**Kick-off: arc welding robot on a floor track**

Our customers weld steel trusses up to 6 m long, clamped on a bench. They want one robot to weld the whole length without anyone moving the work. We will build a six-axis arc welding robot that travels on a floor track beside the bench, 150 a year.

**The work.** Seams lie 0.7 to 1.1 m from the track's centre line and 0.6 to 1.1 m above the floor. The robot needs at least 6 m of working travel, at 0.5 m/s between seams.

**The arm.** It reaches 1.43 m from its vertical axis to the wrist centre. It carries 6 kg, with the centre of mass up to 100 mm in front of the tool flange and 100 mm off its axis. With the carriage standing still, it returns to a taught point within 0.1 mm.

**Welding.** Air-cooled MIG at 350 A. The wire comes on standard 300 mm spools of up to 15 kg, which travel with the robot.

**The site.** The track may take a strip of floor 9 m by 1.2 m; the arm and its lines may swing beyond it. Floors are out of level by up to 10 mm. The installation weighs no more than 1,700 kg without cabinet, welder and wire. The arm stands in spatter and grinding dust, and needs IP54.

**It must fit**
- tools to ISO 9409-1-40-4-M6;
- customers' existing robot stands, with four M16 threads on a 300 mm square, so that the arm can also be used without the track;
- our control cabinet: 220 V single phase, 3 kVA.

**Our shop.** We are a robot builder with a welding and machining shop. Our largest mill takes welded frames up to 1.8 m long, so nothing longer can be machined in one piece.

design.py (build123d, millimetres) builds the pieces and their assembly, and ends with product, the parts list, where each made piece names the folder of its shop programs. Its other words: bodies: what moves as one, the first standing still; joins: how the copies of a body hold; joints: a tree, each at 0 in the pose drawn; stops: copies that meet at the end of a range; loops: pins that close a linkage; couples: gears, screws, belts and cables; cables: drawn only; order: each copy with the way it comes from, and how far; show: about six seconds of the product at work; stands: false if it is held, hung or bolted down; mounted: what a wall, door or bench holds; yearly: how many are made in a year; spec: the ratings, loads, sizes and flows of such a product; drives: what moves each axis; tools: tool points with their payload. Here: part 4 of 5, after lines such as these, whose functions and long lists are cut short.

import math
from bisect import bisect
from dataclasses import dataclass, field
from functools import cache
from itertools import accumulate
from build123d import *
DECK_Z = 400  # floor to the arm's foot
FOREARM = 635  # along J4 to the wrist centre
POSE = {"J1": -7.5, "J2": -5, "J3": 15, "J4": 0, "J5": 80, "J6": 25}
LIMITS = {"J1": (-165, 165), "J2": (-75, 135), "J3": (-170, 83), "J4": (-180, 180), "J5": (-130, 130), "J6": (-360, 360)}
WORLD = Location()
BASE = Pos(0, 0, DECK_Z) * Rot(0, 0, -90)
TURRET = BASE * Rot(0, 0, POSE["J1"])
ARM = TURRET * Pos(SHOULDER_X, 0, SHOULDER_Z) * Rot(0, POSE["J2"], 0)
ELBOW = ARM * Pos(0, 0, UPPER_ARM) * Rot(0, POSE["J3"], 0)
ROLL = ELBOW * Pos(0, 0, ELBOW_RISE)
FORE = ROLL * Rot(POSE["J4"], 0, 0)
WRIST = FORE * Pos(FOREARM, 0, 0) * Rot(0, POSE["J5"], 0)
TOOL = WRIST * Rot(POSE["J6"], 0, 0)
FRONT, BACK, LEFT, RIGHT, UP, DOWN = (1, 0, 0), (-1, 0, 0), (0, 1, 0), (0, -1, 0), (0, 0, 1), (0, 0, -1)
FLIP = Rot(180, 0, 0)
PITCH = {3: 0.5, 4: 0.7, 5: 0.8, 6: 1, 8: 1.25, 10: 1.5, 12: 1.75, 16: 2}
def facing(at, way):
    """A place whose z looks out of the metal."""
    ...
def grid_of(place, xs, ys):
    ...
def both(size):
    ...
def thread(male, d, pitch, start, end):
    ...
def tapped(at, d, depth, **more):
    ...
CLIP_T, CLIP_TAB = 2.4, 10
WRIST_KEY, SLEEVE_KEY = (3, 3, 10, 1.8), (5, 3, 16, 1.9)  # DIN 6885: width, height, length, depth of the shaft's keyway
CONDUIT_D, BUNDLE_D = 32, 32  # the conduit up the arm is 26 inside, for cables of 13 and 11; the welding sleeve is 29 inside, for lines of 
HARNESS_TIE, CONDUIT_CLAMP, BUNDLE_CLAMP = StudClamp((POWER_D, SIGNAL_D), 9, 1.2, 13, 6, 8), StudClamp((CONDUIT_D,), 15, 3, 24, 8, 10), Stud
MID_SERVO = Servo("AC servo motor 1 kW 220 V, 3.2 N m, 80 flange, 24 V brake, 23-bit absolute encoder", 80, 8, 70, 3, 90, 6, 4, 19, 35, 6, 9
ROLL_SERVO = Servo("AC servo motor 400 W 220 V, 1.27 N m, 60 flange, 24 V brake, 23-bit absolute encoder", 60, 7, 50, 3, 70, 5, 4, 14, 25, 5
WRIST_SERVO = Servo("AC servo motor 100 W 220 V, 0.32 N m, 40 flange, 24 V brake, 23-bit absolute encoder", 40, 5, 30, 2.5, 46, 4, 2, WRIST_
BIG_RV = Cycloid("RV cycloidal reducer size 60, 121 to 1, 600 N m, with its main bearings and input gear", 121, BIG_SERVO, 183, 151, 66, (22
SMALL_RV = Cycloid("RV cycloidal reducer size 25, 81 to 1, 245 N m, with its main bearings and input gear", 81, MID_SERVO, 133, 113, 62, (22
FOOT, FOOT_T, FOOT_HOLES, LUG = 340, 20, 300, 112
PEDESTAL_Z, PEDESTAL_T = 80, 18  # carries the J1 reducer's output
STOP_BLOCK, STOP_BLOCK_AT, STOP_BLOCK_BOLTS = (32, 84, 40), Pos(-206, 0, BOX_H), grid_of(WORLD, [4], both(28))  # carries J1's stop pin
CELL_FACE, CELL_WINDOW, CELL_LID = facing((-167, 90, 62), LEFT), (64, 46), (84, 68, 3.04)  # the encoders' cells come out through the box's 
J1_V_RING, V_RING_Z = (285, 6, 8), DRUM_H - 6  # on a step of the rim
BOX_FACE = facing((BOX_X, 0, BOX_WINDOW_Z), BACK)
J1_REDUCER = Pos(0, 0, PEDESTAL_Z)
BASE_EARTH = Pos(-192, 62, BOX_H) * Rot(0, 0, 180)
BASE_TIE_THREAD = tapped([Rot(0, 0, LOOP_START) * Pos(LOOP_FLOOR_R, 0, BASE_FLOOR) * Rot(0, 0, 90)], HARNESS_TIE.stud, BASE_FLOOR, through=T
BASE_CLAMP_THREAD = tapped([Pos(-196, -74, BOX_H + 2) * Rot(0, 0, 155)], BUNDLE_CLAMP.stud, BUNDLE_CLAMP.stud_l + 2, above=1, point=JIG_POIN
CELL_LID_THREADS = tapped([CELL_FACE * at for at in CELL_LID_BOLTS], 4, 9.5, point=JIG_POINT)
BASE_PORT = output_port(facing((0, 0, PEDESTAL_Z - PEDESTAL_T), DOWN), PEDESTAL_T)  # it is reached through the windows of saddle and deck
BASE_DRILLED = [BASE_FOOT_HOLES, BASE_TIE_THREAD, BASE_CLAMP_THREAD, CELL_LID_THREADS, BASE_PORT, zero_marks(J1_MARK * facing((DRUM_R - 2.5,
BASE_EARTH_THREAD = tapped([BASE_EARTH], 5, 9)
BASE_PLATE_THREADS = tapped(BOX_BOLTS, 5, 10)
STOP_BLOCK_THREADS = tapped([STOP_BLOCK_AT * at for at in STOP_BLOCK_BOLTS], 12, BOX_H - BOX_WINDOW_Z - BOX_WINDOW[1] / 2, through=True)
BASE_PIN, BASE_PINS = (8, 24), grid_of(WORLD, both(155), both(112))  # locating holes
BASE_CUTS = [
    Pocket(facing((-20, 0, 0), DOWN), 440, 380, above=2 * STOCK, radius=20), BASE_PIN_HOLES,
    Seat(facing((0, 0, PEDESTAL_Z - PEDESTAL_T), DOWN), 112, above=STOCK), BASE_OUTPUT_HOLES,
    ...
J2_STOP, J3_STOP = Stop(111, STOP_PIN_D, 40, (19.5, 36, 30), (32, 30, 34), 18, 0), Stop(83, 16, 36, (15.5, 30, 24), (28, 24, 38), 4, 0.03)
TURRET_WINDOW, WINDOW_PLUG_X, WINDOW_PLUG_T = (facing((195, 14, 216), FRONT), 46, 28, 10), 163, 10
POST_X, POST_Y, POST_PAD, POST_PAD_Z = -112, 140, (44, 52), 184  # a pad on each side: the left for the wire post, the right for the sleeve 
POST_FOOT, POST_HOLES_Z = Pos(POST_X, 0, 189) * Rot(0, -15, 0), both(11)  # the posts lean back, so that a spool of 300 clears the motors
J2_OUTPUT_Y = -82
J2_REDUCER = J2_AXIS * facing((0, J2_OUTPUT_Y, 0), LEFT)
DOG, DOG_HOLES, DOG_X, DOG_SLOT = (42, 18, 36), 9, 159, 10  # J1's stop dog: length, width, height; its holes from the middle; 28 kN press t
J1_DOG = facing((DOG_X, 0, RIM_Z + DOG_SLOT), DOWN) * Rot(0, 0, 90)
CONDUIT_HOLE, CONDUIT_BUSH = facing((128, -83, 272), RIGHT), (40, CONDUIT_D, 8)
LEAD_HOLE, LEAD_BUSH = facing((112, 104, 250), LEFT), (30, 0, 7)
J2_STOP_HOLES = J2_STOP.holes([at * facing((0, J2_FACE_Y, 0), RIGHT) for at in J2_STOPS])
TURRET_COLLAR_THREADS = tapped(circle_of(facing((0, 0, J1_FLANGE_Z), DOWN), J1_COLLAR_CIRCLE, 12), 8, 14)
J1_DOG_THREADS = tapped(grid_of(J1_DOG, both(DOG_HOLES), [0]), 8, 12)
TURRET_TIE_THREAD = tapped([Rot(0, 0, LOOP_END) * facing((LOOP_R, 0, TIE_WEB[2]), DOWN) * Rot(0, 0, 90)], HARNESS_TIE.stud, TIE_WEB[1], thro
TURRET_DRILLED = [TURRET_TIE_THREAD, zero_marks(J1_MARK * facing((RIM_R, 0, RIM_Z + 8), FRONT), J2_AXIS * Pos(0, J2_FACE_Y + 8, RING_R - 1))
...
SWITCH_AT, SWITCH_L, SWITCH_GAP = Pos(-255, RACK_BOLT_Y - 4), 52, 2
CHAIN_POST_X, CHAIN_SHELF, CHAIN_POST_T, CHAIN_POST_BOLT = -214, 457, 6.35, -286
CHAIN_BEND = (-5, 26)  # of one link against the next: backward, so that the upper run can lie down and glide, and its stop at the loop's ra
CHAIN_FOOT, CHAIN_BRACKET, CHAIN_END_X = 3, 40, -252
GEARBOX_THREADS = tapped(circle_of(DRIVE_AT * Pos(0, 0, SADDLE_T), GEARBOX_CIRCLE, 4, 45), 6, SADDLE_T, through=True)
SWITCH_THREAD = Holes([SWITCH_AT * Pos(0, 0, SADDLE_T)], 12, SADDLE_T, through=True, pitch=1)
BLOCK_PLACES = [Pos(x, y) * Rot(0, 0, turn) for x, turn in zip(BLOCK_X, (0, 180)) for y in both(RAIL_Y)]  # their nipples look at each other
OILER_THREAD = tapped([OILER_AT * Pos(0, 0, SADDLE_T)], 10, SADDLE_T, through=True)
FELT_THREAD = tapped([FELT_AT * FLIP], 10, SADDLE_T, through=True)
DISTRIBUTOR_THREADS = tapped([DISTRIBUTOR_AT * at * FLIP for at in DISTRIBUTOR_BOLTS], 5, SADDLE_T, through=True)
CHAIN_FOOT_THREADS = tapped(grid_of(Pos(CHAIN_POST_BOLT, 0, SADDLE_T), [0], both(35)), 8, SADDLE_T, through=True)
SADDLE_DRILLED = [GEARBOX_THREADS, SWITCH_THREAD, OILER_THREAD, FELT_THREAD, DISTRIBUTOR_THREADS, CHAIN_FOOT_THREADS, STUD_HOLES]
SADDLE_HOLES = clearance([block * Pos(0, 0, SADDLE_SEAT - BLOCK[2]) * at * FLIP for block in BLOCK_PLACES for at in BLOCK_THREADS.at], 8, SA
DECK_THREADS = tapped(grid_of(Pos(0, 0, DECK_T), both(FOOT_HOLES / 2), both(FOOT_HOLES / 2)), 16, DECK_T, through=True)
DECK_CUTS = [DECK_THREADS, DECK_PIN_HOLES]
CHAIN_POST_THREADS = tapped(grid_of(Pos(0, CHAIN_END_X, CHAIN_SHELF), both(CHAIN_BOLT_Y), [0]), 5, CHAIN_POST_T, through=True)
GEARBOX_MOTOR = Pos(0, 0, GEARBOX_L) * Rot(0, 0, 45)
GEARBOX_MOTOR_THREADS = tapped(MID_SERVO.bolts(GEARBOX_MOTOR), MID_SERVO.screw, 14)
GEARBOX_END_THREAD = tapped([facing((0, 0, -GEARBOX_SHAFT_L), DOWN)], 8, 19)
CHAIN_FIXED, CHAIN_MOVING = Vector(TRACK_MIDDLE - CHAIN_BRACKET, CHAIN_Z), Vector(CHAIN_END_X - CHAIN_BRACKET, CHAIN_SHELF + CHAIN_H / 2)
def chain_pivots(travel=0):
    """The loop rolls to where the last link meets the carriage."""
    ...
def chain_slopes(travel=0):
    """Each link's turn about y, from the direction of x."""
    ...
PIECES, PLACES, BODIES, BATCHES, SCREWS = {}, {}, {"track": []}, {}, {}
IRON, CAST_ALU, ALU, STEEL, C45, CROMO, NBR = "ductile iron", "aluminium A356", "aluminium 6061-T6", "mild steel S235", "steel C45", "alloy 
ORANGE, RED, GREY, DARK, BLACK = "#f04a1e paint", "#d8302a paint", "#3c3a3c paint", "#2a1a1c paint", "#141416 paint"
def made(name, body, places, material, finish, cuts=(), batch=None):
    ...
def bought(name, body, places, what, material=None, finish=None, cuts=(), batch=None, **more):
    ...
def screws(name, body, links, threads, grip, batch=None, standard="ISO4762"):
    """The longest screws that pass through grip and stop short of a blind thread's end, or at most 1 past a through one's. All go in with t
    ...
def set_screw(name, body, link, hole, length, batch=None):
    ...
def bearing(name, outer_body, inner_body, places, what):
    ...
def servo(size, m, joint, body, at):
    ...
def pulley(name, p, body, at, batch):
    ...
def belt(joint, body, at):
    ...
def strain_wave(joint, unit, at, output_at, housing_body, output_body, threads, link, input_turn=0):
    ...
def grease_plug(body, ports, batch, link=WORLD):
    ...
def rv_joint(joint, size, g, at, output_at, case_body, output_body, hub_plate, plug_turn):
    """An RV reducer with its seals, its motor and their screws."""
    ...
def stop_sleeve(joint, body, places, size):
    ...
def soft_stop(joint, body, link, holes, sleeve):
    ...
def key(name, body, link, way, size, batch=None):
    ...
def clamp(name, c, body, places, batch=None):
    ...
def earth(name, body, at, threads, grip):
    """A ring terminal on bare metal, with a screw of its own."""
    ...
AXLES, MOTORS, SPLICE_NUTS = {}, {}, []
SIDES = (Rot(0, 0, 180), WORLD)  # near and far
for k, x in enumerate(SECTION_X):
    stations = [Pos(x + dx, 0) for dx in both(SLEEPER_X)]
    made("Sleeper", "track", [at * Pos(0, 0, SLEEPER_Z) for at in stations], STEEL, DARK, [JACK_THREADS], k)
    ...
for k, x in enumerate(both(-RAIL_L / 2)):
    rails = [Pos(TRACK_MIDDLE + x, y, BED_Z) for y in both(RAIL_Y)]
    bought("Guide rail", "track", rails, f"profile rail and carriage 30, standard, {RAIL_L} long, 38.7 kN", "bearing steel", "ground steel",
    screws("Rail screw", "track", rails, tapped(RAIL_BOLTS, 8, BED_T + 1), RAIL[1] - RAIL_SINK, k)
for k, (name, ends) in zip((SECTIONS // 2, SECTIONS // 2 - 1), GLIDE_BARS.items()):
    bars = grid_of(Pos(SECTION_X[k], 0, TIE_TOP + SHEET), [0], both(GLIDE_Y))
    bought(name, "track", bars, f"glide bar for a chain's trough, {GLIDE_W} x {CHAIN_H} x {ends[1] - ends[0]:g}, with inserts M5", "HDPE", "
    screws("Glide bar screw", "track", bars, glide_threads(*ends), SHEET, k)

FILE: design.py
for k, way in ((0, FRONT), (SECTIONS - 1, BACK)):
    ends = [Plane((SECTION_X[k] + way[0] * (SECTION / 2 + END_PLATE[2]), y, BEAM_Z), x_dir=(0, -way[0], 0), z_dir=(-way[0], 0, 0)).location for y in both(BEAM_Y)]
    made("End plate", "track", ends, STEEL, DARK, [END_THREADS], k)
    made("Buffer plate", "track", ends, STEEL, DARK, [BUFFER_THREAD], k)
    screws("Buffer plate screw", "track", ends, END_THREADS, BUFFER_PLATE[2], k)
    bought("Track buffer", "track", [end * BUFFER_THREAD.at[0] for end in ends], "polyurethane end buffer 50 x 50, bored for M10", "TPU", "black rubber", batch=k)
    screws("Buffer screw", "track", ends, BUFFER_THREAD, BUFFER_GRIP, k)
    cam = Pos(SECTION_X[k] + CAM_PITCHES[way] * RACK_PITCH, RACK_BOLT_Y, BED_Z)  # the switch stays over it up to the buffer
    made("Limit cam", "track", cam, STEEL, "zinc steel")
    screws("Limit cam screw", "track", cam, tapped(grid_of(WORLD, both(RACK_PITCH / 2), [0]), 8, BED_T), CAM[2] - CAM_HOLES.sink[1])
for side, way in zip(SIDES, (RIGHT, LEFT)):
    splices = [facing((x - SECTION / 2, way[1] * BEAM_SIDE, BEAM_Z), way) for x in SECTION_X[:-1]]
    made("Splice plate", "track", splices, STEEL, DARK, batch=way)
    screws("Splice screw", "track", splices, tapped(grid_of(WORLD, both(SPLICE_BOLTS[0]), both(SPLICE_BOLTS[1])), 12, BEAM_WALL + SPLICE_NUT[2] + 4, through=True), SPLICE[2], way)
    bought("Splice pin", "track", [pin for at in splices for pin in SPLICE_PIN_HOLES.screws(-SPLICE_PIN[1], at)], "slotted spring pin ISO 8752 {} x {}, heavy duty".format(*SPLICE_PIN), "spring steel", "oiled spring steel", batch=way)
    stands = [Pos(x, 0) * side * Pos(station, 0, BEAM_Z) * Rot(0, -90, 0) for x in SECTION_X for station in STAND_X]
    made("Cover stand", "track", stands, STEEL, DARK, [STAND_THREAD], way)
    screws("Cover stand screw", "track", PLACES["Track beam"][way is LEFT::2], BEAM_THREADS, STAND_T, way)
# The rack is shifted in its screw holes to set the backlash. Its four lengths bridge the sections' joints, and are drawn as one
bought("Rack", "track", Pos(TRACK_MIDDLE, -RACK_Y, BED_Z), "gear rack module 3, 30 x 30, hardened teeth, set of four matched lengths of 1998", C45, "blackened steel")
screws("Rack screw", "track", PLACES["Rail bed"][::2], tapped(BED_RACK_THREADS.at, 8, BED_T), RACK - RACK_SINK)
screws("Track cover screw", "track", PLACES["Cover stand"], STAND_THREAD, SHEET, standard="ISO7380")
CHAIN_NAME = f"gliding cable chain {CHAIN_H} x {CHAIN_W}, pitch {CHAIN_PITCH}, radius {CHAIN_R}, with shelves"
BRACKET_NAME = f"end bracket with tie comb, for a cable chain {CHAIN_H} x {CHAIN_W}"
LINKS = [Pos(pivot.X, 0, pivot.Y) * Rot(0, slope, 0) for pivot, slope in zip(chain_pivots(), chain_slopes())]
bought("Fixed chain bracket", "track", Pos(CHAIN_FIXED.X, 0, CHAIN_FIXED.Y), f"inner {BRACKET_NAME}", "PA6-GF30", "black plastic")
bought("Moving chain bracket", "carriage", Pos(CHAIN_MOVING.X, 0, CHAIN_MOVING.Y), f"outer {BRACKET_NAME}", "PA6-GF30", "black plastic")
for k, at in enumerate(LINKS, 1):
    bought("Chain link", f"chain link {k}", at, CHAIN_NAME, "PA6-GF30", "black plastic")
DUCT_AT = Pos(TRACK_MIDDLE + DUCT_X, sum(DUCT_Y) / 2) * Rot(0, 0, 90)
JUNCTION_BOX_AT, TRACK_EARTH = DUCT_AT * JUNCTION_AT, DUCT_AT * DUCT_EARTH_THREAD.at[0]
made("Cable duct", "track", DUCT_AT, STEEL, DARK, DUCT_CUTS)
bought("Junction box", "track", JUNCTION_BOX_AT, "terminal box IP65 with a gland and a keyed socket for each of the nine lines of cabinet and welder", "aluminium", "grey paint", grams=2600)
screws("Junction box screw", "track", DUCT_AT, JUNCTION_THREADS, JUNCTION_FEET[2])
CHAIN_NUTS = tapped([Pos(TRACK_MIDDLE, y, TIE_TOP) for y in both(CHAIN_BOLT_Y)], 5, 6, through=True)
bought("Trough nut", "track", [at * FLIP for at in CHAIN_NUTS.at], "ISO4032 M5", finish="blackened steel")
screws("Chain screw", "track", WORLD, CHAIN_NUTS, CHAIN_FOOT + SHEET)
earth("Track earth screw", "track", TRACK_EARTH, tapped([TRACK_EARTH], DUCT_EARTH_THREAD.d, DUCT_T + 1, through=True), 0)

# ---------------------------------------------------------------- carriage
SADDLE_AT, DECK_AT, CHAIN_POST_AT = Pos(0, 0, SADDLE_Z), Pos(0, 0, DECK_Z - DECK_T), Rot(0, 0, -90)
GEARBOX_AT = Pos(0, 0, SADDLE_TOP) * DRIVE_AT
GUARD_AT = DRIVE_AT * Plane((0, 0, SADDLE_Z - PINION_GUARD.length / 2), x_dir=UP, z_dir=LEFT).location
PINION_PHASE = math.degrees((((DRIVE_AT.position.X - TRACK_MIDDLE) / (math.pi * MODULE) + (RACKS * RACK_TEETH - 1) / 2) % 1 - 0.5) * math.pi * MODULE / (MODULE * PINION_TEETH / 2))
PINION_AT = GEARBOX_AT * Rot(0, 0, -PINION_PHASE)
GEARBOX_NAME = "planetary gearbox, frame 90, 16 to 1, 120 N m, for an 80 flange motor"
FELT_PINION_AT, FELT_NAME = SADDLE_AT * FELT_AT * Pos(0, 0, -FELT_DROP), f"felt lubricating pinion module {MODULE}, {FELT_TEETH} teeth, on its axle M10 with oil inlet"
bought("Runner block", "carriage", [Pos(0, 0, BED_Z) * at for at in BLOCK_PLACES], PIECES["Guide rail"]["bought"], "bearing steel", "ground steel", [BLOCK_THREADS], grams=880)
made("Saddle", "carriage", SADDLE_AT, STEEL, GREY, SADDLE_DRILLED)
made("Riser wall", "carriage", [Rot(0, 0, turn) * facing((RISER_T / 2, RISER / 2 - RISER_T, SADDLE_TOP + RISER_H / 2), LEFT) for turn in range(0, 360, 90)], STEEL, GREY)
made("Deck", "carriage", DECK_AT, STEEL, GREY, DECK_CUTS)
made("Chain post", "carriage", CHAIN_POST_AT, STEEL, GREY, [CHAIN_POST_THREADS])
screws("Chain post screw", "carriage", SADDLE_AT, tapped(CHAIN_FOOT_THREADS.at, 8, SADDLE_T), CHAIN_POST_T)
made("Pinion guard", "carriage", GUARD_AT, STEEL, GREY)
bought("Felt pinion axle", "carriage", FELT_PINION_AT, FELT_NAME, "steel", "bright steel", grams=100, threads=[thread(True, FELT_THREAD.d, FELT_THREAD.pitch, (0, 0, FELT_DROP), (0, 0, FELT_DROP + FELT_STUD))])
bought("Felt pinion", "felt pinion", FELT_PINION_AT * Rot(0, 0, PINION_PHASE * PINION_TEETH / FELT_TEETH), FELT_NAME, "felt", "grey felt", grams=25)
bought("Oil distributor", "carriage", SADDLE_AT * DISTRIBUTOR_AT, "progressive oil distributor, five outlets for 4 mm tube", "aluminium", "aluminium", grams=80)
screws("Oil distributor screw", "carriage", SADDLE_AT, tapped(DISTRIBUTOR_THREADS.at, 5, SADDLE_T), DISTRIBUTOR[2])
bought("Oiler", "carriage", SADDLE_AT * OILER_THREAD.at[0], "automatic oiler 60 ml, outlet M10 with a nipple for 4 mm hose", "PA6", "black plastic", grams=110,
       threads=[thread(True, OILER_THREAD.d, OILER_THREAD.pitch, (0, 0, 0), (0, 0, 3 - SADDLE_T))])
screws("Block screw", "carriage", PLACES["Runner block"], BLOCK_THREADS, SADDLE_HOLES.depth)
screws("Chain end screw", "carriage", CHAIN_POST_AT, CHAIN_POST_THREADS, CHAIN_FOOT)
bought("Track gearbox case", "carriage", GEARBOX_AT, GEARBOX_NAME, "alloy steel", BLACK, [GEARBOX_MOTOR_THREADS], grams=2300)
bought("Track gearbox output", "pinion", PINION_AT, GEARBOX_NAME, "alloy steel", "bright steel", [GEARBOX_END_THREAD], grams=1100)
bought("Track gearbox input", "track rotor", GEARBOX_AT * GEARBOX_MOTOR * FLIP, GEARBOX_NAME, "alloy steel", "bright steel", grams=300)
servo("Medium", MID_SERVO, "track", "carriage", GEARBOX_AT * GEARBOX_MOTOR * FLIP)
screws("Gearbox screw", "carriage", SADDLE_AT, tapped(GEARBOX_THREADS.at, 6, SADDLE_T), GEARBOX_FLANGE[2])
screws("Medium motor screw", "carriage", GEARBOX_AT, GEARBOX_MOTOR_THREADS, MID_SERVO.flange, "track")
made("Pinion", "pinion", PINION_AT * Pos(0, 0, -GEARBOX_SHOULDER - PINION_L), CROMO, "blackened steel")
made("Pinion cap", "pinion", PINION_AT * Pos(0, 0, -GEARBOX_SHOULDER - PINION_L - PINION_CAP[2]), STEEL, "zinc steel")
screws("Pinion screw", "pinion", PINION_AT, GEARBOX_END_THREAD, GEARBOX_SHOULDER + PINION_L + PINION_CAP[2] - GEARBOX_SHAFT_L)
bought("Overtravel switch", "carriage", SWITCH_AT * Pos(0, 0, BED_Z + CAM[2] + SWITCH_GAP), "inductive proximity switch M12 x 1, 24 V, 4 mm, normally closed", "brass", "nickel", grams=30,
       threads=[thread(True, SWITCH_THREAD.d, SWITCH_THREAD.pitch, (0, 0, 0), (0, 0, SWITCH_L - 6))])
bought("Switch nut", "carriage", SWITCH_AT * Pos(0, 0, SADDLE_TOP), "ISO4035 M12x1")
AXLES["pinion"], AXLES["felt pinion"] = ("carriage", GEARBOX_AT), ("carriage", FELT_PINION_AT)

# ---------------------------------------------------------------- base
PANEL_AT, CELL_LID_AT = (BASE * face * Pos(0, 0, GASKET_FITTED) for face in (BOX_FACE, CELL_FACE))
TRAY_FLOOR, HOLDER_AT = PANEL_AT * TRAY_AT * BOARD_AT, CELL_LID_AT * FLIP
SOCKET_AT, SIGNAL_SOCKET_AT = (PANEL_AT * at * Pos(0, 0, PANEL[2]) for at in (PLUG_AT, SIGNAL_AT))
CONNECTOR_NAME = "modular heavy-duty connector 16B, 400 V: two modules of 3 x 40 A, one of 6 x 16 A, one of 17 x 10 A; bulkhead housing with lever and flange gasket, and hood"
SIGNAL_NAME = "shielded round connector M27, 28 pins, IP67: flange socket with gasket, and plug"
made("Base", "carriage", BASE, IRON, ORANGE, BASE_CUTS + BASE_DRILLED)
bought("Base dowel", "carriage", BASE * BASE_PINS[0] * Pos(0, 0, -BASE_PIN[1] / 2), "ISO2338 {}x{}".format(*BASE_PIN))
bought("Diamond pin", "carriage", BASE * BASE_PINS[3] * Pos(0, 0, -BASE_PIN[1] / 2) * Rot(0, 0, Vector(FRONT).get_angle(BASE_PINS[3].position)), "relieved locating pin {} x {}, hardened".format(*BASE_PIN), "hardened steel, 60 HRC", "ground steel")
made("Stop block", "carriage", BASE * STOP_BLOCK_AT, C45, "blackened steel")
screws("Stop block screw", "carriage", BASE, STOP_BLOCK_THREADS, STOP_BLOCK[2])
soft_stop("J1", "carriage", BASE * STOP_BLOCK_AT, J1_PIN_HOLE, J1_SLEEVE)
bought("J1 V-ring", "carriage", BASE * Pos(0, 0, V_RING_Z), "V-ring seal VL-275, nbr", NBR, "black rubber")
clamp("Harness tie", HARNESS_TIE, "carriage", BASE_TIE_THREAD.screws(0, BASE), "base")
clamp("Bundle clamp", BUNDLE_CLAMP, "carriage", BASE_CLAMP_THREAD.screws(0, BASE), "base")
bought("Base washer", "carriage", DECK_THREADS.screws(FOOT_T, DECK_AT), "ISO7089 M16", finish="blackened steel")
screws("Base screw", "carriage", DECK_AT, DECK_THREADS, FOOT_T + 3)
earth("Base earth screw", "carriage", BASE * BASE_EARTH, tapped([BASE * BASE_EARTH], BASE_EARTH_THREAD.d, BASE_EARTH_THREAD.depth), 0)
made("Connector gasket", "carriage", BASE * BOX_FACE, NBR, "black rubber")
made("Connector plate", "carriage", PANEL_AT, STEEL, BLACK, PANEL_CUTS)
screws("Connector plate screw", "carriage", BASE, BASE_PLATE_THREADS, GASKET_FITTED + PANEL[2])
bought("Connector socket", "carriage", SOCKET_AT, CONNECTOR_NAME, "aluminium", "grey paint", grams=330)
bought("Connector hood", "carriage", SOCKET_AT * Pos(0, 0, PLUG_BODY[2]), CONNECTOR_NAME, "aluminium", "grey paint", grams=380)
screws("Connector screw", "carriage", PANEL_AT, PLUG_THREADS, PLUG_FLANGE[2])
bought("Signal socket", "carriage", SIGNAL_SOCKET_AT, SIGNAL_NAME, "zinc", "nickel", grams=70)
bought("Signal plug", "carriage", SIGNAL_SOCKET_AT, SIGNAL_NAME, "zinc", "nickel", grams=130)
screws("Signal socket screw", "carriage", PANEL_AT, SIGNAL_THREADS, SIGNAL_FLANGE[2])
made("Battery tray", "carriage", PANEL_AT * TRAY_AT, STEEL, "zinc steel", TRAY_CUTS)
screws("Battery tray screw", "carriage", PANEL_AT, TRAY_THREADS, TRAY_T)
bought("Board spacer", "carriage", BOARD_THREADS.screws(0, PANEL_AT * TRAY_AT), "aluminium round spacer M3 x 5, plain, outside 6", "aluminium", "aluminium")
made("Battery board", "carriage", TRAY_FLOOR * Pos(0, 0, BOARD_SPACER[2]), "FR4", "green plastic")
screws("Board screw", "carriage", PANEL_AT * TRAY_AT, BOARD_THREADS, BOARD_SPACER[2] + BOARD[2])
made("Battery gasket", "carriage", BASE * CELL_FACE, NBR, "black rubber")
made("Battery lid", "carriage", CELL_LID_AT, STEEL, ORANGE, [HOLDER_THREADS])
screws("Battery lid screw", "carriage", BASE, CELL_LID_THREADS, GASKET_FITTED + CELL_LID[2])
bought("Cell holder", "carriage", HOLDER_AT, "clip holder for two separate AA cells, each with its lead and keyed plug", "PP", "black plastic", grams=12)
screws("Cell holder screw", "carriage", CELL_LID_AT, HOLDER_THREADS, HOLDER_FLOOR)
bought("Encoder cell", "carriage", [HOLDER_AT * facing((-CELL[1] / 2, y, 2 + CELL[0] / 2), FRONT) for y in both(CELL_Y)], "primary cell ER14505, size AA, 3.6 V 2.6 Ah", "steel", "#2a62c8 plastic", grams=18)

# ---------------------------------------------------------------- J1 to J3
made("Turret", "turret", TURRET, IRON, ORANGE, TURRET_CUTS + TURRET_DRILLED)
bought("Lead bush", "turret", TURRET * LEAD_HOLE, "ribbed cable bush for a 30 mm hole, for two leads of 9 and two of 6", NBR, "black rubber")
bought("Conduit bush", "turret", TURRET * CONDUIT_HOLE, "ribbed cable bush for a {} mm hole, for {} mm conduit".format(*CONDUIT_BUSH), NBR, "black rubber")
bought("Window plug", "turret", TURRET * TURRET_WINDOW[0] * Pos(0, 0, WINDOW_PLUG_X - TURRET_WINDOW[0].position.X), "blanking plug for a 46 x 28 opening", NBR, "black rubber")
clamp("Harness tie", HARNESS_TIE, "turret", TURRET_TIE_THREAD.screws(0, TURRET), "turret")
made("Gear flange", "turret", TURRET * J1_REDUCER, C45, "blackened steel", GEAR_FLANGE_CUTS)
screws("Collar screw", "turret", TURRET, TURRET_COLLAR_THREADS, COLLAR_HOLES.depth)
made("Upper arm", "upper arm", ARM, IRON, ORANGE, ARM_CUTS)
clamp("Conduit clamp", CONDUIT_CLAMP, "upper arm", [ARM * at for at in ARM_CLAMPS])
made("Elbow housing", "elbow", ELBOW, CAST_ALU, ORANGE, ELBOW_CUTS)
rv_joint("J1", "Large", BIG_RV, TURRET * J1_REDUCER, BASE * J1_REDUCER, "turret", "carriage", PEDESTAL_T, 180)
rv_joint("J2", "Large", BIG_RV, TURRET * J2_REDUCER, ARM * facing((0, J2_OUTPUT_Y, 0), LEFT), "turret", "upper arm", HUB_PLATE["J2"], 0)
rv_joint("J3", "Medium", SMALL_RV, ELBOW * J3_REDUCER, ARM * J3_AXIS * J3_REDUCER, "elbow", "upper arm", HUB_PLATE["J3"], 90)
grease_plug("carriage", BASE_PORT, "base", BASE)
for port in HUB_PORTS:
    grease_plug("upper arm", port, "upper arm", ARM)
made("Stop dog", "turret", TURRET * J1_DOG, C45, ORANGE)
screws("Stop dog screw", "turret", TURRET, J1_DOG_THREADS, DOG[2] - DOG_CUTS[0].sink[1])
soft_stop("J2", "turret", TURRET, J2_STOP_HOLES, J2_STOP.sleeve)
bought("J3 stop pin", "elbow", J3_STOP_HOLES.screws(-J3_STOP.depth, ELBOW), f"hardened dowel pin {J3_STOP.pin} m6 x {J3_STOP.pin_l}, steel, ISO 8734", "hardened steel, 60 HRC", "ground steel")
stop_sleeve("J3", "elbow", J3_STOP_HOLES.screws(0, ELBOW), J3_STOP.sleeve)
POST_AT, SLEEVE_POST_AT = (TURRET * POST_FOOT * Pos(0, way[1] * (POST_Y + POST / 2)) for way in (LEFT, RIGHT))
GUIDE_AT, SPOOL_AT = POST_AT * Pos(0, 0, POST_Z[1] - POST_SOCKET) * Rot(0, 0, ROD_TURNS[0]), POST_AT * SPINDLE_THREAD.at[0]
INLET_AT = GUIDE_AT * ROD_EYE_AT
SPOOL_NAME = "insulating spool holder with friction brake, for wire spools S 300 to 18 kg, stud M12"
made("Wire post", "turret", POST_AT, STEEL, BLACK, POST_CUTS)
screws("Wire post screw", "turret", TURRET, POST_THREADS[LEFT], POST, LEFT)
bought("Spool spindle", "turret", SPOOL_AT, SPOOL_NAME, "steel", "zinc steel", grams=260, threads=[thread(True, SPINDLE[0], PITCH[SPINDLE[0]], (0, 0, 0), (0, 0, -SPINDLE[1]))])
bought("Spool hub", "spool hub", SPOOL_AT, SPOOL_NAME, "PA6", "black plastic", grams=240)
made("Wire guide", "turret", GUIDE_AT, STEEL, "zinc steel")

set_screw("Wire guide screw", "turret", POST_AT, POST_SET_THREAD, 8)
bought("Wire inlet", "turret", INLET_AT, "insulating wire inlet M12, flared ceramic mouth, coupling and bend guard for 6 mm conduit", "PA6", "grey plastic", grams=12,
       threads=[thread(True, INLET_THREAD[0], PITCH[INLET_THREAD[0]], (0, 0, 0), (0, 0, INLET_THREAD[1]))])
bought("Wire inlet nut", "turret", INLET_AT * Pos(0, 0, ROD_FLAT[1]), "ISO4035 M12", finish="zinc steel")
made("Sleeve post", "turret", SLEEVE_POST_AT, STEEL, BLACK, SLEEVE_POST_CUTS)
screws("Wire post screw", "turret", TURRET, POST_THREADS[RIGHT], POST, RIGHT)
clamp("Bundle clamp", BUNDLE_CLAMP, "turret", POST_CLAMP_THREAD.screws(0, SLEEVE_POST_AT), "post")

# ---------------------------------------------------------------- J4
CASE_AT = ELBOW * CASE_FACE
ROLL_BELT_AT = ROLL * ALONG * Pos(0, 0, ROLL_PULLEY_X)
strain_wave("J4", ROLL_UNIT, ELBOW * ROLL_SEAT, FORE * ALONG * Pos(0, 0, ROLL_SEAT_X), "elbow", "forearm", ROLL_THREADS, ELBOW)
made("Roll sleeve", "J4 input", ROLL * ALONG, ALU, "aluminium")
screws("Roll sleeve screw", "J4 input", ELBOW * ROLL_SEAT, tapped(ROLL_UNIT.input_threads[0].at, 3, 5.5), SLEEVE_WEB)
made("Roll hub", "forearm", FORE * ALONG, ALU, ORANGE, ROLL_HUB_CUTS)
screws("Roll hub screw", "forearm", ELBOW * ROLL_SEAT, ROLL_UNIT.output_threads, HUB_WEB)
made("Cable tube", "forearm", FORE * ALONG, ALU, "aluminium")
bought("Tube bush", "forearm", FORE * facing((HUB_X + HUB_WEB, 0, 0), FRONT), "slit ribbed cable bush for a 17 mm bore, 12 mm clear", NBR, "black rubber")
bought("Tube guide", "forearm", FORE * facing((TUBE_X, 0, 0), BACK), "push-on end bush for 19 mm tube, rounded mouth, 17 mm clear", "HDPE", "black plastic")
made("Belt case", "elbow", CASE_AT, ALU, BLACK, BELT_CASE_CUTS)
screws("Belt case screw", "elbow", ELBOW, CASE_THREADS, CASE_WALL)
bearing("Roll bearing", "elbow", "J4 input", CASE_AT, "deep groove ball bearing 6808-2RS, 40 x 52 x 7")
key("Sleeve key", "J4 input", ROLL * ALONG, SLEEVE_KEYWAY, SLEEVE_KEY)
pulley("Sleeve pulley", SLEEVE_PULLEY, "J4 input", ROLL_BELT_AT, "J4")
pulley("Roll motor pulley", MOTOR_PULLEY, "J4 rotor", ROLL_BELT_AT * Pos(ROLL_MOTOR_Y, 0), "J4")
belt("J4", "elbow", ROLL_BELT_AT)
servo("Roll", ROLL_SERVO, "J4", "elbow", ROLL * ALONG * Pos(ROLL_MOTOR_Y, 0, CASE_X - CASE[2] - ROLL_PLATE_T))
made("Roll motor plate", "elbow", CASE_AT * CASE_TOP, STEEL, BLACK, [ROLL_MOTOR_THREADS])
screws("Roll motor screw", "elbow", CASE_AT * CASE_TOP, ROLL_MOTOR_THREADS, ROLL_SERVO.flange)
screws("Roll motor plate screw", "elbow", CASE_AT, ROLL_PLATE_THREADS, ROLL_PLATE_T)
made("Belt case lid", "elbow", CASE_AT * CASE_TOP, STEEL, BLACK)
screws("Lid screw", "elbow", CASE_AT, LID_THREADS, LID_T)
bought("Lid seal", "elbow", CASE_AT * CASE_TOP * Pos(ROLL_PLATE_Y - LID_GAP + LID_SEAL / 2, 0), "self-adhesive foam strip 3 x 3", "EPDM foam", "black rubber")
bought("Tube V-ring", "forearm", FORE * facing((CASE_X - CASE[2] - LID_T - TUBE_V_RING[2], 0, 0), FRONT), "V-ring seal VA-20, nbr", NBR, "black rubber")
bought("Case plug", "elbow", CASE_AT * CASE_KEY_HOLE.at[0], "ribbed blanking plug for a 6 mm hole", NBR, "black rubber")

# ---------------------------------------------------------------- forearm, J5 and J6
made("Forearm", "forearm", FORE, CAST_ALU, ORANGE, FOREARM_CUTS)
screws("Forearm screw", "forearm", FORE * ALONG, HUB_THREADS, ROOT_T)
bought("Forearm dowel", "forearm", HUB_PIN_HOLE.screws(-9, FORE * ALONG), "ISO2338 6x16")
for joint, way in MOTOR_SIDE.items():
    seat, run = FORE * on_side(MOTOR_X[joint], SIDE_Y, way), FORE * on_side(MOTOR_X[joint], PULLEY_Y, way)
    made("Wrist motor plate", "forearm", seat, STEEL, "zinc steel", [WRIST_MOTOR_THREADS], joint)
    servo("Wrist", WRIST_SERVO, joint, "forearm", seat)
    screws("Wrist motor screw", "forearm", seat, WRIST_MOTOR_THREADS, WRIST_SERVO.flange, joint)
    screws("Wrist motor plate screw", "forearm", FORE, tapped(PLATE_THREADS[joint].at, 4, 10), MOTOR_PLATE[2], joint)
    pulley("Wrist pulley", SMALL_PULLEY, f"{joint} rotor", run, f"{joint} motor")
    pulley("Wrist pulley", SMALL_PULLEY, "J5 input" if joint == "J5" else "cross shaft", run * Pos(BELTS[joint].span, 0), joint)
    belt(joint, "forearm", run)
    made("Cover gasket", "forearm", FORE * on_side(0, SIDE_Y, way), NBR, "black rubber", batch=joint)
    made("Side cover", "forearm", FORE * on_side(0, SIDE_Y + GASKET_FITTED, way), CAST_ALU, ORANGE, batch=joint)
    screws("Side cover screw", "forearm", FORE, COVER_THREADS[way], GASKET_FITTED + COVER_GRIP, joint)
made("Wrist body", "wrist", WRIST, CAST_ALU, ORANGE, WRIST_CUTS + WRIST_DRILLED)
grease_plug("wrist", GREASE_PORT, "wrist", WRIST)
strain_wave("J5", BEND_UNIT, FORE * on_side(FOREARM, PLATE_Y, RIGHT), WRIST * on_side(0, PLATE_Y, RIGHT), "forearm", "wrist", CHEEK_THREADS[RIGHT], FORE)
screws("J5 output screw", "wrist", WRIST * on_side(0, PLATE_Y, RIGHT), BEND_UNIT.output_threads, BEND_WALL)
made("Trunnion", "wrist", WRIST * ACROSS, C45, "blackened steel")
screws("Trunnion screw", "wrist", WRIST, TRUNNION_THREADS, TRUNNION_T)
made("Bearing cap", "forearm", FORE * Pos(FOREARM, 0) * ACROSS, ALU, "aluminium")
screws("Bearing cap screw", "forearm", FORE, CHEEK_THREADS[LEFT], BEND_FLANGE)
bearing("Support bearing", "forearm", "wrist", WRIST * ACROSS * Pos(0, 0, SUPPORT_Y), "deep groove ball bearing 6805-2RS, 25 x 37 x 7")
CROSS_AT, MITRE_TURN = FORE * Pos(FOREARM, 0) * ACROSS, POSE["J5"] + 180 / MITRE_TEETH
made("Cross shaft", "cross shaft", CROSS_AT, C45, "bright steel")
bearing("Cross bearing", "wrist", "cross shaft", [WRIST * ACROSS * Pos(0, 0, y) for y in (TRUNNION_Y, SIDE_Y - CROSS_BEARING[2])], "BEARING 688")
bought("Shim ring", "cross shaft", WRIST * ACROSS * Pos(0, 0, SIDE_Y), "spacer ring 8 x 10.5 x 4", "steel", "bright steel")
for seat, way in zip(("gear", "pulley"), CROSS_KEYWAYS):
    key("Cross shaft key", "cross shaft", CROSS_AT, way, WRIST_KEY, seat)
for body, at in (("cross shaft", CROSS_AT), ("J6 input", WRIST * ALONG * Rot(0, 0, MITRE_TURN))):
    bought("Mitre gear", body, at, "mitre gear module 1, 20 teeth, hardened, bore 8 with keyway", C45, "bright steel", [MITRE_THREAD], body)
    set_screw("Mitre gear screw", body, at, MITRE_THREAD, 4, body)
AXLES["cross shaft"] = "wrist", WRIST * ACROSS
strain_wave("J6", TWIST_UNIT, WRIST * NOSE_FACE, TOOL * NOSE_FACE, "wrist", "flange", TWIST_THREADS, WRIST, MITRE_TURN)

# ---------------------------------------------------------------- torch and feeder
TOOL_AT = TOOL * ALONG
TORCH_AT, FEEDER_AT = TOOL_AT * Pos(0, TORCH_Y), ELBOW * Pos(0, 0, FEEDER_Z)
TORCH_NAME, FEEDER_NAME = "air-cooled robot MIG torch, 350 A, 22 degree neck", "robot wire feeder, four rolls, 42 V 80 W, with gas valve and Euro socket"
made("Tool flange", "flange", TOOL_AT, CROMO, "blackened steel", TOOL_FLANGE_CUTS)
screws("Tool flange screw", "flange", TOOL * NOSE_FACE, TWIST_UNIT.output_threads, FLANGE_WEB)
bought("Flange dowel", "flange", TOOL_AT * FLANGE_PIN * Pos(0, 0, -6), "ISO2338 6x12")
made("Tool adapter", "flange", TOOL_AT, ALU, "aluminium", ADAPTER_CUTS)
screws("Tool adapter screw", "flange", TOOL_AT, FLANGE_THREADS, ADAPTER_HOLES.depth - ADAPTER_HOLES.sink[1])
bought("Collision sensor", "flange", TOOL_AT, "torch collision sensor, 24 V, normally closed, with insulated flange", "aluminium", BLACK, [BRACKET_THREADS], grams=520)
screws("Sensor screw", "flange", TOOL_AT, tapped(SENSOR_THREADS.at, 4, SENSOR_THREADS.depth), SENSOR_GRIP)
bought("Sensor dowel", "flange", TOOL_AT * SENSOR_PIN * Pos(0, 0, -5.5), "ISO2338 4x10")
bought("Bracket pin", "flange", [TOOL_AT * at * Pos(0, 0, -6) for at in BRACKET_PINS], "slotted spring pin ISO 8752 4 x 12, heavy duty", "spring steel", "oiled spring steel")
made("Torch bracket", "flange", TOOL_AT, STEEL, "zinc steel")
screws("Torch bracket screw", "flange", TOOL_AT, BRACKET_THREADS, BRACKET_T)
made("Torch seat", "flange", TOOL_AT * CLAMP_AT, ALU, "aluminium", [CLAMP_THREADS])
screws("Torch seat screw", "flange", TOOL_AT * CLAMP_AT, tapped([at * FLIP for at in CLAMP_BOLTS], 4, 11), BRACKET_T)
bought("Torch dowel", "flange", TOOL_AT * CLAMP_AT, "ISO2338 4x10")
made("Torch cap", "flange", TOOL_AT * CLAMP_AT * Pos(0, 0, 2 * CLAMP[2] + CLAMP_GAP) * FLIP, ALU, "aluminium")
screws("Torch cap screw", "flange", TOOL_AT * CLAMP_AT, tapped(CLAMP_THREADS.at, 4, 11), CLAMP[2] + CLAMP_GAP)
bought("Torch body", "flange", TORCH_AT, TORCH_NAME, "brass", "black plastic", grams=520)
bought("Torch neck", "flange", TORCH_AT, TORCH_NAME, "copper", "#2b2422 paint", grams=140)
bought("Gas nozzle", "flange", TORCH_AT * NECK_END, TORCH_NAME, "copper", "#4a302a paint", grams=70)
bought("Feeder insulator", "elbow", FEEDER_THREADS.screws(0, ELBOW), "insulating spacer 16 x 6.6 x 18", "phenolic laminate", "white plastic")
made("Feeder plate", "elbow", FEEDER_AT, STEEL, BLACK, FEEDER_PLATE_CUTS)
bought("Shoulder washer", "elbow", [FEEDER_AT * at for at in FEEDER_BOLTS], "insulating shoulder washer M6, shank 9 x 6, collar 18 x 3", "phenolic laminate", "white plastic")
bought("Wide washer", "elbow", [FEEDER_AT * at * Pos(0, 0, SHOULDER_WASHER[2]) for at in FEEDER_BOLTS], "large or penny washer ISO7093 M6, 18 x 1.6, zinc steel", "mild steel", "zinc steel")
clamp("Bundle clamp", BUNDLE_CLAMP, "elbow", FEEDER_AT * FEEDER_CLAMP, "feeder")
screws("Feeder plate screw", "elbow", ELBOW, FEEDER_THREADS, FEEDER_Z - ELBOW_TOP + SHOULDER_WASHER[2] + WIDE_WASHER[2])
bought("Feeder body", "elbow", FEEDER_AT, FEEDER_NAME, "aluminium", "aluminium", grams=1900,
       threads=[*KNOB_THREAD.threads(), thread(True, *EURO_THREAD[:2], (SOCKET_X, WIRE_Y, WIRE_Z), (SOCKET_X + EURO_THREAD[2], WIRE_Y, WIRE_Z))])
bought("Feeder motor", "elbow", FEEDER_AT, FEEDER_NAME, "steel", BLACK, grams=1400)
bought("Feeder knob", "elbow", FEEDER_AT * KNOB_AT, FEEDER_NAME, "steel", "black plastic", grams=40, threads=[thread(True, 10, PITCH[10], (0, 0, DRIVE_H - 12), (0, 0, DRIVE_H + 8))])
bought("Torch plug", "elbow", FEEDER_AT * facing((0, WIRE_Y, WIRE_Z), FRONT), "Euro torch plug with union nut, 350 A", "brass", "black plastic", grams=220,
       threads=[thread(False, *EURO_THREAD[:2], (0, 0, SOCKET_X), (0, 0, SOCKET_X + 15))])
screws("Feeder screw", "elbow", FEEDER_AT, FEEDER_FOOT_THREADS, FEEDER_FOOT)
bought("Conduit clip", "elbow", FEEDER_AT * CONDUIT_CLIP, f"conduit clip for {CONDUIT_D} mm corrugated conduit, one M6 screw", "steel", "zinc steel", grams=22)
screws("Conduit clip screw", "elbow", FEEDER_AT, CONDUIT_CLIP_THREAD, CLIP_T)


# ================================================================ order of assembly
def copies(*names, batch=None):
    return [copy for name in names for (piece, tag), found in BATCHES.items() if piece == name and batch in (None, tag) for copy in found]


def place_of(copy):
    name, number = copy.rsplit("-", 1)
    return PLACES[name][int(number) - 1]


def point(link, *at):
    return [round(v, 3) for v in (link * Pos(*at)).position]


def heading(link, way=UP):
    return [round(v, 6) for v in (link * Pos(way)).position - link.position]

def put(*names, batch=None, way=UP, link=None, travel=150, **more):
    """One step. The pieces come along way, which is given in link or else in their own coordinates."""
    found = copies(*names, batch=batch)
    return {"put": found, "from": heading(link or place_of(found[0]), way), "travel": travel, **more}


def group(name, steps, link=WORLD, way=UP, travel=300, path=None):
    """Built aside, then put in."""
    moves = {"path": [heading(link, move) for move in path]} if path else {"from": heading(link, way), "travel": travel}
    return [{"group": name, "steps": flat(steps)}, {"put": [f"@{name}"], **moves}]


def flat(steps):
    return [one for step in steps for one in (flat(step) if isinstance(step, list) else [step])]


def motor_steps(size, joint):
    return put(*[f"{size} motor {part}" for part in ("stator", "brake", "encoder", "rotor")], batch=joint)


def reducer_steps(size, joint, link):
    unit = [put(f"{size} reducer case", f"{size} reducer carrier", batch=joint), put(f"{size} case O-ring", batch=joint, travel=30), put(f"{size} output O-ring", batch=joint, way=DOWN, travel=30)]
    return [put(f"{size} shaft seal", batch=joint), group(f"{joint} reducer", unit, link, DOWN), put(f"{size} case screw", batch=joint), put("Grease plug", batch=joint)]


def geared_motor_steps(size, joint, **moves):
    unit = [motor_steps(size, joint), put(f"{size} reducer input gear", batch=joint), put(f"{size} input gear screw", batch=joint)]
    return [group(f"{joint} motor", unit, **(moves or {"link": MOTORS[joint], "way": DOWN})), put(f"{size} motor screw", batch=joint, travel=200)]


def wave_step(joint):
    return put(*[f"{joint} reducer {part}" for part in ("housing", "output", "input")])


def stop_steps(joint):
    return [put("Stop pin", batch=joint), put(f"{joint} stop sleeve")]


def pulley_steps(name, batch, way=UP):
    return [put(name, batch=batch, way=way), put(f"{name} screw", batch=batch, travel=40)]


def mitre_steps(body):
    return [put("Mitre gear", batch=body, way=DOWN), put("Mitre gear screw", batch=body)]


def section_steps(k):
    weldment = [put(name, batch=k, link=WORLD, travel=300) for name in ("Sleeper", "Track beam", "Cross tie", "Rail bed", "Chain trough")]
    feet = [put("Levelling screw", batch=k, way=DOWN), put("Levelling nut", batch=k)]
    nuts = [put("Splice nut", batch=(k, way), link=WORLD, way=way) for way in (FRONT, BACK) if ("Splice nut", (k, way)) in BATCHES]
    ends = [put("End plate", batch=k, way=DOWN)] if k in (0, SECTIONS - 1) else []
    junction = [put("Cable duct", way=DOWN), put("Junction box"), put("Junction box screw")] if k == SECTIONS // 2 else []
    bars = [put(*GLIDE_BARS, batch=k), put("Glide bar screw", batch=k)] if ("Glide bar screw", k) in BATCHES else []
    return group(f"section {k + 1}", weldment + nuts + ends + bars + junction + feet, travel=400)


def belt_step(joint):
    """The endless belt is slipped over its pulleys while the motor's plate is slid in"""
    return {"put": copies(f"{joint} belt"), "in_place": "wound"}


def wrist_motor_steps(joint):
    unit = [put("Wrist motor plate", batch=joint), {**motor_steps("Wrist", joint), "from": heading(MOTORS[joint], DOWN)}, put("Wrist motor screw", batch=joint), pulley_steps("Wrist pulley", f"{joint} motor")]
    return [group(f"{joint} motor", unit, MOTORS[joint]), belt_step(joint), put("Wrist motor plate screw", batch=joint)]


def pair(name, k=0):
    return [f"{name} {ring} ring-{k + 1}" for ring in ("outer", "inner")]


TURRET_STEPS = [
    put("Turret"), put("Lead bush", travel=30), put("Conduit bush", travel=30), put("Window plug", travel=40), put("Harness tie", batch="turret"),
    put("Gear flange", way=DOWN), put("Collar screw"), put("Stop dog"), put("Stop dog screw"), reducer_steps("Large", "J1", TURRET),
    geared_motor_steps("Large", "J1", link=TURRET, path=[(0, 0, 75), (-12, 0, 0), (0, 0, 7), (-38, 0, 0), (0, 0, 330)]),
    reducer_steps("Large", "J2", TURRET * J2_REDUCER), stop_steps("J2"), geared_motor_steps("Large", "J2")]
ELBOW_STEPS = [
    put("Elbow housing"), reducer_steps("Medium", "J3", ELBOW * J3_REDUCER), put("J3 stop pin"), put("J3 stop sleeve"), geared_motor_steps("Medium", "J3"),
    group("J4 reducer", [wave_step("J4"), put("Roll sleeve", way=DOWN), put("Roll sleeve screw"), {"put": pair("Roll bearing"), "from": heading(ELBOW, BACK), "travel": 50}], ELBOW, FRONT), put("J4 reducer screw"),
    group("roll hub", [put("Roll hub"), put("Cable tube", way=DOWN, travel=50), put("Tube bush", travel=50), put("Forearm dowel")], ELBOW, FRONT), put("Roll hub screw"),
    put("Belt case"), put("Belt case screw"), {"put": copies("Sleeve key"), "path": [heading(ELBOW, (0, 6, 0)), heading(ELBOW, (-80, 0, 0))]}, pulley_steps("Sleeve pulley", "J4", DOWN),
    group("J4 motor", [put("Roll motor plate"), {**motor_steps("Roll", "J4"), "from": heading(CASE_AT)}, put("Roll motor screw"), pulley_steps("Roll motor pulley", "J4")], ELBOW, BACK),
    belt_step("J4"), put("Roll motor plate screw"), put("Belt case lid"), put("Lid screw"), put("Lid seal", travel=30), put("Case plug", travel=30), put("Tube V-ring", way=DOWN, travel=30), put("Tube guide", travel=30)]
CROSS_BEARING_STEPS = [{"put": pair("Cross bearing", k), "from": heading(WRIST, LEFT), "travel": 60} for k in (0, 1)]
TRUNNION_STEPS = [  # The first bearing is pressed onto the bare shaft, then by its outer ring into the trunnion. A flat ram presses both rings of the second, with shaft and trunnion on a stepped anvil.
    put("Trunnion"), group("cross shaft", [put("Cross shaft"), CROSS_BEARING_STEPS[0]], WRIST, RIGHT, 80), CROSS_BEARING_STEPS[1],
    put("Cross shaft key", batch="gear", travel=40), mitre_steps("cross shaft"), {"put": pair("Support bearing"), "from": heading(WRIST, LEFT), "travel": 40}]
FOREARM_STEPS = [
    put("Forearm"), group("wrist body", [put("Wrist body"), put("Grease plug", batch="wrist")], WRIST, FRONT, 150), wave_step("J5"), put("J5 reducer screw"), put("J5 output screw"),
    group("J6 reducer", [wave_step("J6"), mitre_steps("J6 input")], WRIST, FRONT), put("J6 reducer screw"),
    group("trunnion", TRUNNION_STEPS, WRIST, LEFT), put("Trunnion screw"), put("Shim ring"), put("Cross shaft key", batch="pulley", travel=60), pulley_steps("Wrist pulley", "J6"), put("Bearing cap"), put("Bearing cap screw"),
    pulley_steps("Wrist pulley", "J5"), wrist_motor_steps("J5"), wrist_motor_steps("J6"), put("Tool flange"), put("Tool flange screw"), put("Flange dowel")]
PANEL_STEPS = [
    put("Connector plate"), put("Battery tray", way=DOWN), put("Battery tray screw"), put("Board spacer"), put("Battery board"), put("Board screw"),
    put("Connector socket"), put("Connector screw"), put("Signal socket"), put("Signal socket screw")]
CELL_STEPS = [put("Battery lid"), put("Cell holder"), put("Cell holder screw"), put("Encoder cell", link=HOLDER_AT)]
ARM_STEPS = [  # the connector plate is wired on the bench, and goes in with its harness while the base is open
    put("Base"), put("Grease plug", batch="base"), put("J1 V-ring"), put("Harness tie", batch="base"), put("Connector gasket"), group("connector plate", PANEL_STEPS, PANEL_AT), put("Connector plate screw"),
    group("turret", TURRET_STEPS), put("Large output screw", batch="J1"), group("J1 stop", [put("Stop block"), stop_steps("J1")], BASE, BACK), put("Stop block screw"), put("Bundle clamp", batch="base"),
    group("upper arm", [put("Upper arm"), put("Grease plug", batch="upper arm"), put("Conduit clamp")], ARM, RIGHT), put("Large output screw", batch="J2"),
    group("elbow", ELBOW_STEPS, ARM, LEFT), put("Medium output screw"), group("forearm", FOREARM_STEPS, FORE, FRONT),
    *[{"put": [copy], "path": [heading(FORE, (35, 0, 0)), heading(FORE, (0, 0, math.copysign(150, (FORE.inverse() * place_of(copy)).position.Z)))]} for copy in copies("Forearm screw")],
    *[put(name, batch=joint) for joint in MOTOR_SIDE for name in ("Cover gasket", "Side cover", "Side cover screw")], put("Battery gasket", travel=40), group("battery lid", CELL_STEPS, CELL_LID_AT, travel=150), put("Battery lid screw")]
CARRIAGE_STEPS = [put("Saddle"), *[{"put": [wall], "from": list(UP), "travel": 200} for wall in copies("Riser wall")], put("Deck"),
                  put("Pinion guard", link=WORLD, way=DOWN), put("Chain post", travel=250), put("Chain post screw", travel=250),
                  put("Oiler"), put("Oil distributor", way=DOWN), put("Oil distributor screw"), put("Felt pinion axle", "Felt pinion", way=DOWN)]
DRIVE_STEPS = [put("Track gearbox case", "Track gearbox output", "Track gearbox input"), put("Pinion", way=DOWN), put("Pinion cap", way=DOWN), put("Pinion screw")]
ORDER = flat([
    *[section_steps(k) for k in range(SECTIONS)], *[put(name, batch=way) for way in (RIGHT, LEFT) for name in ("Splice plate", "Splice screw", "Splice pin")],
    *[put(name, batch=k) for k in (0, 1) for name in ("Guide rail", "Rail screw")],
    *[{"put": copies("Runner block")[k:k + 2], "from": list(FRONT), "travel": TRACK_END + BLOCK[0] - BLOCK_X[k // 2]} for k in (0, 2)], put("Rack"), put("Rack screw"), put("Limit cam"), put("Limit cam screw"),
    *[[put("Buffer plate", batch=k, way=DOWN), *(put(name, batch=k) for name in ("Buffer plate screw", "Track buffer", "Buffer screw"))] for k in (0, SECTIONS - 1)],
    group("carriage", CARRIAGE_STEPS), put("Block screw"), put("Overtravel switch"), put("Switch nut"), put("Base dowel"), put("Diamond pin"),
    group("track drive", DRIVE_STEPS), put("Gearbox screw"), {**motor_steps("Medium", "track"), "from": list(UP)}, put("Medium motor screw", batch="track"),
    put("Fixed chain bracket"), put("Chain screw"), put("Earth lug", batch="track"), put("Track earth screw"), put("Trough nut", travel=30),
    *[{"put": [link], "in_place": "opened"} for link in copies("Chain link", "Moving chain bracket")], put("Chain end screw"),
    *[step for way in (RIGHT, LEFT) for step in ({"put": copies("Cover stand", batch=way), "path": [[0, 15 * way[1], 0], [0, 0, 600]]}, put("Cover stand screw", batch=way))],
    *[put("Track cover", batch=k, travel=400) for k in range(SECTIONS)], put("Track cover screw"),
    group("arm", ARM_STEPS), *[{"put": [copy], "path": [[0, 0, 55], [0, math.copysign(200, place_of(copy).position.Y), 0]]} for copy in copies("Base washer", "Base screw")], put("Connector hood"), put("Signal plug"),
    put("Earth lug", batch="carriage"), put("Base earth screw"),
    put("Wire post", way=LEFT), put("Wire post screw", batch=LEFT), put("Spool spindle", "Spool hub"), put("Wire guide"), put("Wire guide screw"), put("Wire inlet", way=DOWN, travel=80), put("Wire inlet nut", travel=80),
    put("Sleeve post", way=RIGHT), put("Wire post screw", batch=RIGHT), put("Bundle clamp", batch="post"),
    put("Feeder insulator"), put("Feeder plate"), put("Shoulder washer"), put("Wide washer"), put("Feeder plate screw"), put("Conduit clip"), put("Conduit clip screw"), put("Bundle clamp", batch="feeder"),
    put("Feeder body", "Feeder motor", "Feeder knob"), put("Feeder screw"), put("Torch plug"),
    put("Tool adapter"), put("Tool adapter screw"), group("sensor", [put("Collision sensor"), put("Sensor dowel", way=DOWN, travel=30)], TOOL_AT, travel=150), put("Sensor screw"),
    put("Torch bracket"), put("Torch bracket screw"), put("Bracket pin"),
    put("Torch seat"), put("Torch seat screw"), put("Torch dowel"), put("Torch body", "Torch neck", "Gas nozzle", way=LEFT), put("Torch cap", way=DOWN), put("Torch cap screw")])


# ================================================================ joins, joints and drives
def welds():
    """MIG fillets; the trough is stitched and the nuts are tacked; guard and end plates go on once saddle and beds are milled."""
    for k in range(SECTIONS):
        sleepers, beams, ties, beds, ends = (copies(name, batch=k) for name in ("Sleeper", "Track beam", "Cross tie", "Rail bed", "End plate"))
        yield from ((beam, cross) for beam in beams for cross in sleepers + ties)
        yield from [*zip(beams, beds), *zip(beams, ends), *((tie, f"Chain trough-{k + 1}") for tie in ties)]
    yield from (("Cable duct-1", beam) for beam in copies("Track beam", batch=SECTIONS // 2))
    walls = copies("Riser wall")
    yield from [*((wall, flat_plate) for wall in walls for flat_plate in ("Saddle-1", "Deck-1")), *zip(walls, walls[1:] + walls[:1]), ("Pinion guard-1", "Saddle-1"), *SPLICE_NUTS]


PRESSED = [("Large shaft seal-1", "Gear flange-1"), ("Large shaft seal-2", "Turret-1"), ("Medium shaft seal-1", "Elbow housing-1"), ("Flange dowel-1", "Tool flange-1"),
           ("Base dowel-1", "Deck-1"), ("Diamond pin-1", "Deck-1"), ("Forearm dowel-1", "Roll hub-1"), ("Sensor dowel-1", "Collision sensor-1"), ("Torch dowel-1", "Torch seat-1"),
           *((pin, "Torch bracket-1") for pin in copies("Bracket pin")), *((pin, f"Splice plate-{k // len(SPLICE_PIN_HOLES.at) + 1}") for k, pin in enumerate(copies("Splice pin"))),
           ("Roll bearing inner ring-1", "Roll sleeve-1"), ("Support bearing inner ring-1", "Trunnion-1"),
           *((f"Cross bearing {ring} ring-{k}", seat) for k in (1, 2) for ring, seat in (("outer", "Trunnion-1"), ("inner", "Cross shaft-1"))),
           ("Lead bush-1", "Turret-1"), ("Conduit bush-1", "Turret-1"), ("Window plug-1", "Turret-1"), *((bush, "Cable tube-1") for bush in copies("Tube bush", "Tube guide", "Tube V-ring")), ("Case plug-1", "Belt case-1"),
           ("J1 V-ring-1", "Base-1"), *((pin, "Elbow housing-1") for pin in copies("J3 stop pin")), *zip(copies("J1 stop sleeve", "J2 stop sleeve", "J3 stop sleeve"), copies("Stop pin", "J3 stop pin"))]
PRESSED += [("Feeder motor-1", "Feeder body-1")]  # it comes flanged to the feeder's gearbox
GLUED = [("Cable tube-1", "Roll hub-1"), *zip(copies("Stop pin"), ("Stop block-1", "Turret-1", "Turret-1")), ("Lid seal-1", "Belt case lid-1")]  # retaining compound; the strip's own adhesive
CLAMPED = [*((cell, "Cell holder-1") for cell in copies("Encoder cell")), ("Torch cap-1", "Torch body-1")]
MAIN_AXES = {"J1": ("carriage", "turret", TURRET * J1_REDUCER, UP), "J2": ("turret", "upper arm", ARM * Pos(0, J2_OUTPUT_Y), LEFT), "J3": ("upper arm", "elbow", ELBOW * Pos(0, J3_OUTPUT_Y), LEFT),
             "J4": ("elbow", "forearm", ROLL * Pos(HUB_X, 0), FRONT), "J5": ("forearm", "wrist", WRIST, LEFT), "J6": ("wrist", "flange", WRIST * Pos(OUTPUT_X, 0), FRONT)}
JOINTS = [{"name": "track", "type": "slide", "on": "track", "moves": "carriage", "at": [0, 0, SADDLE_Z], "axis": list(FRONT), "range": [round(end, 2) for end in TRAVEL]},
          *({"name": joint, "type": "hinge", "on": on, "moves": moves, "at": point(link, 0, 0), "axis": heading(link, way), "range": [end - POSE[joint] for end in LIMITS[joint]]}
            for joint, (on, moves, link, way) in MAIN_AXES.items()),
          *({"name": name, "type": "hinge", "on": on, "moves": name, "at": point(link, 0, 0), "axis": heading(link)} for name, (on, link) in AXLES.items()),
          {"name": "spool hub", "type": "hinge", "on": "turret", "moves": "spool hub", "at": point(SPOOL_AT, 0, 0), "axis": heading(SPOOL_AT), "holds_by": ["Spool spindle-1", "Spool hub-1"]},
          *({"name": f"chain {k}", "type": "hinge", "on": f"chain link {k - 1}" if k > 1 else "track", "moves": f"chain link {k}", "at": point(link, 0, 0), "axis": list(LEFT), "limp": True,
             "range": [round(end - slope + before, 2) for end in CHAIN_BEND]} for k, (link, slope, before) in enumerate(zip(LINKS, chain_slopes(), [180, *chain_slopes()]), 1))]


def unit_couple(follows, drive, ratio, *between):
    return {"follows": follows, "drive": drive, "ratio": ratio, "between": list(between), "unit": True}


def belt_couple(joint, drive, motor_pulley, driven_pulley):
    return {"follows": f"{joint} rotor", "drive": drive, "between": [motor_pulley, driven_pulley], "belt": f"{joint} belt-1"}

COUPLES = [
    {"follows": "pinion", "drive": "track", "ratio": round(-360 / (math.pi * MODULE * PINION_TEETH), 6), "between": ["Pinion-1", "Rack-1"]},
    {"follows": "felt pinion", "drive": "pinion", "ratio": round(-PINION_TEETH / FELT_TEETH, 6), "between": ["Felt pinion-1", "Pinion-1"]},
    unit_couple("track rotor", "pinion", -GEARBOX_RATIO, "Track gearbox input-1", "Track gearbox output-1"),
    unit_couple("J1 rotor", "J1", BIG_RV.ratio, "Large reducer input gear-1", "Large reducer carrier-1"),
    unit_couple("J2 rotor", "J2", -BIG_RV.ratio, "Large reducer input gear-2", "Large reducer carrier-2"),
    unit_couple("J3 rotor", "J3", SMALL_RV.ratio, "Medium reducer input gear-1", "Medium reducer carrier-1"),
    unit_couple("J4 input", "J4", -ROLL_UNIT.ratio, "J4 reducer input-1", "J4 reducer output-1"), belt_couple("J4", "J4 input", "Roll motor pulley-1", "Sleeve pulley-1"),
    unit_couple("J5 input", "J5", BEND_UNIT.ratio, "J5 reducer input-1", "J5 reducer output-1"), belt_couple("J5", "J5 input", "Wrist pulley-1", "Wrist pulley-2"),
    unit_couple("J6 input", "J6", -TWIST_UNIT.ratio, "J6 reducer input-1", "J6 reducer output-1"),
    {"follows": "cross shaft", "drive": "J6 input", "ratio": -1, "between": ["Mitre gear-1", "Mitre gear-2"]}, belt_couple("J6", "cross shaft", "Wrist pulley-3", "Wrist pulley-4")]
RATINGS = {  # motor, rated and peak N m (N on the track), degrees (mm) a second; the lesser of what motor and reducer give
    "track": ("Medium", 1500, 4000, 580), "J1": ("Large", 600, 1500, 175), "J2": ("Large", 600, 1500, 175), "J3": ("Medium", 205, 600, 185),
    "J4": ("Roll", 25, 56, 330), "J5": ("Wrist", 16, 37, 360), "J6": ("Wrist", 7, 23, 600)}
DRIVES = [{"joint": joint, "by": copies(f"{size} motor stator", f"{size} motor rotor", batch=joint), "rated": rated, "peak": peak, "speed": speed, "brake": True, **({"with": "J5"} if joint == "J6" else {})}
          for joint, (size, rated, peak, speed) in RATINGS.items()]


def chain_bends(travel):
    turns = [0] + [now - drawn for now, drawn in zip(chain_slopes(travel), chain_slopes())]
    return {f"chain {k}": round(turns[k] - turns[k - 1], 3) for k in range(1, CHAIN_LINKS + 1) if k % (CHAIN_LINKS // 3)}


# ================================================================ cables: stops are (body, point, direction if it is set)
def via(body, link, *points):
    return [(body, Vector(point(link, *at)), None) for at in points]


def straight(body, place, way=UP):
    return [(body, place.position, Vector(heading(place, way)))]


def cable(d, *legs, finish="black rubber"):
    stops = [stop for leg in legs for stop in leg]
    through = []
    for k, (body, at, way) in enumerate(stops):
        ahead, behind = stops[min(k + 1, len(stops) - 1)][1] - at, at - stops[max(k - 1, 0)][1]
        way = way or (ahead * behind.length ** 2 + behind * ahead.length ** 2 if 0 < k < len(stops) - 1 else ahead + behind)
        through.append([body, [round(v, 1) for v in at], [round(v, 3) for v in way.normalized()]])
    return {"d": d, "finish": finish, "through": through}
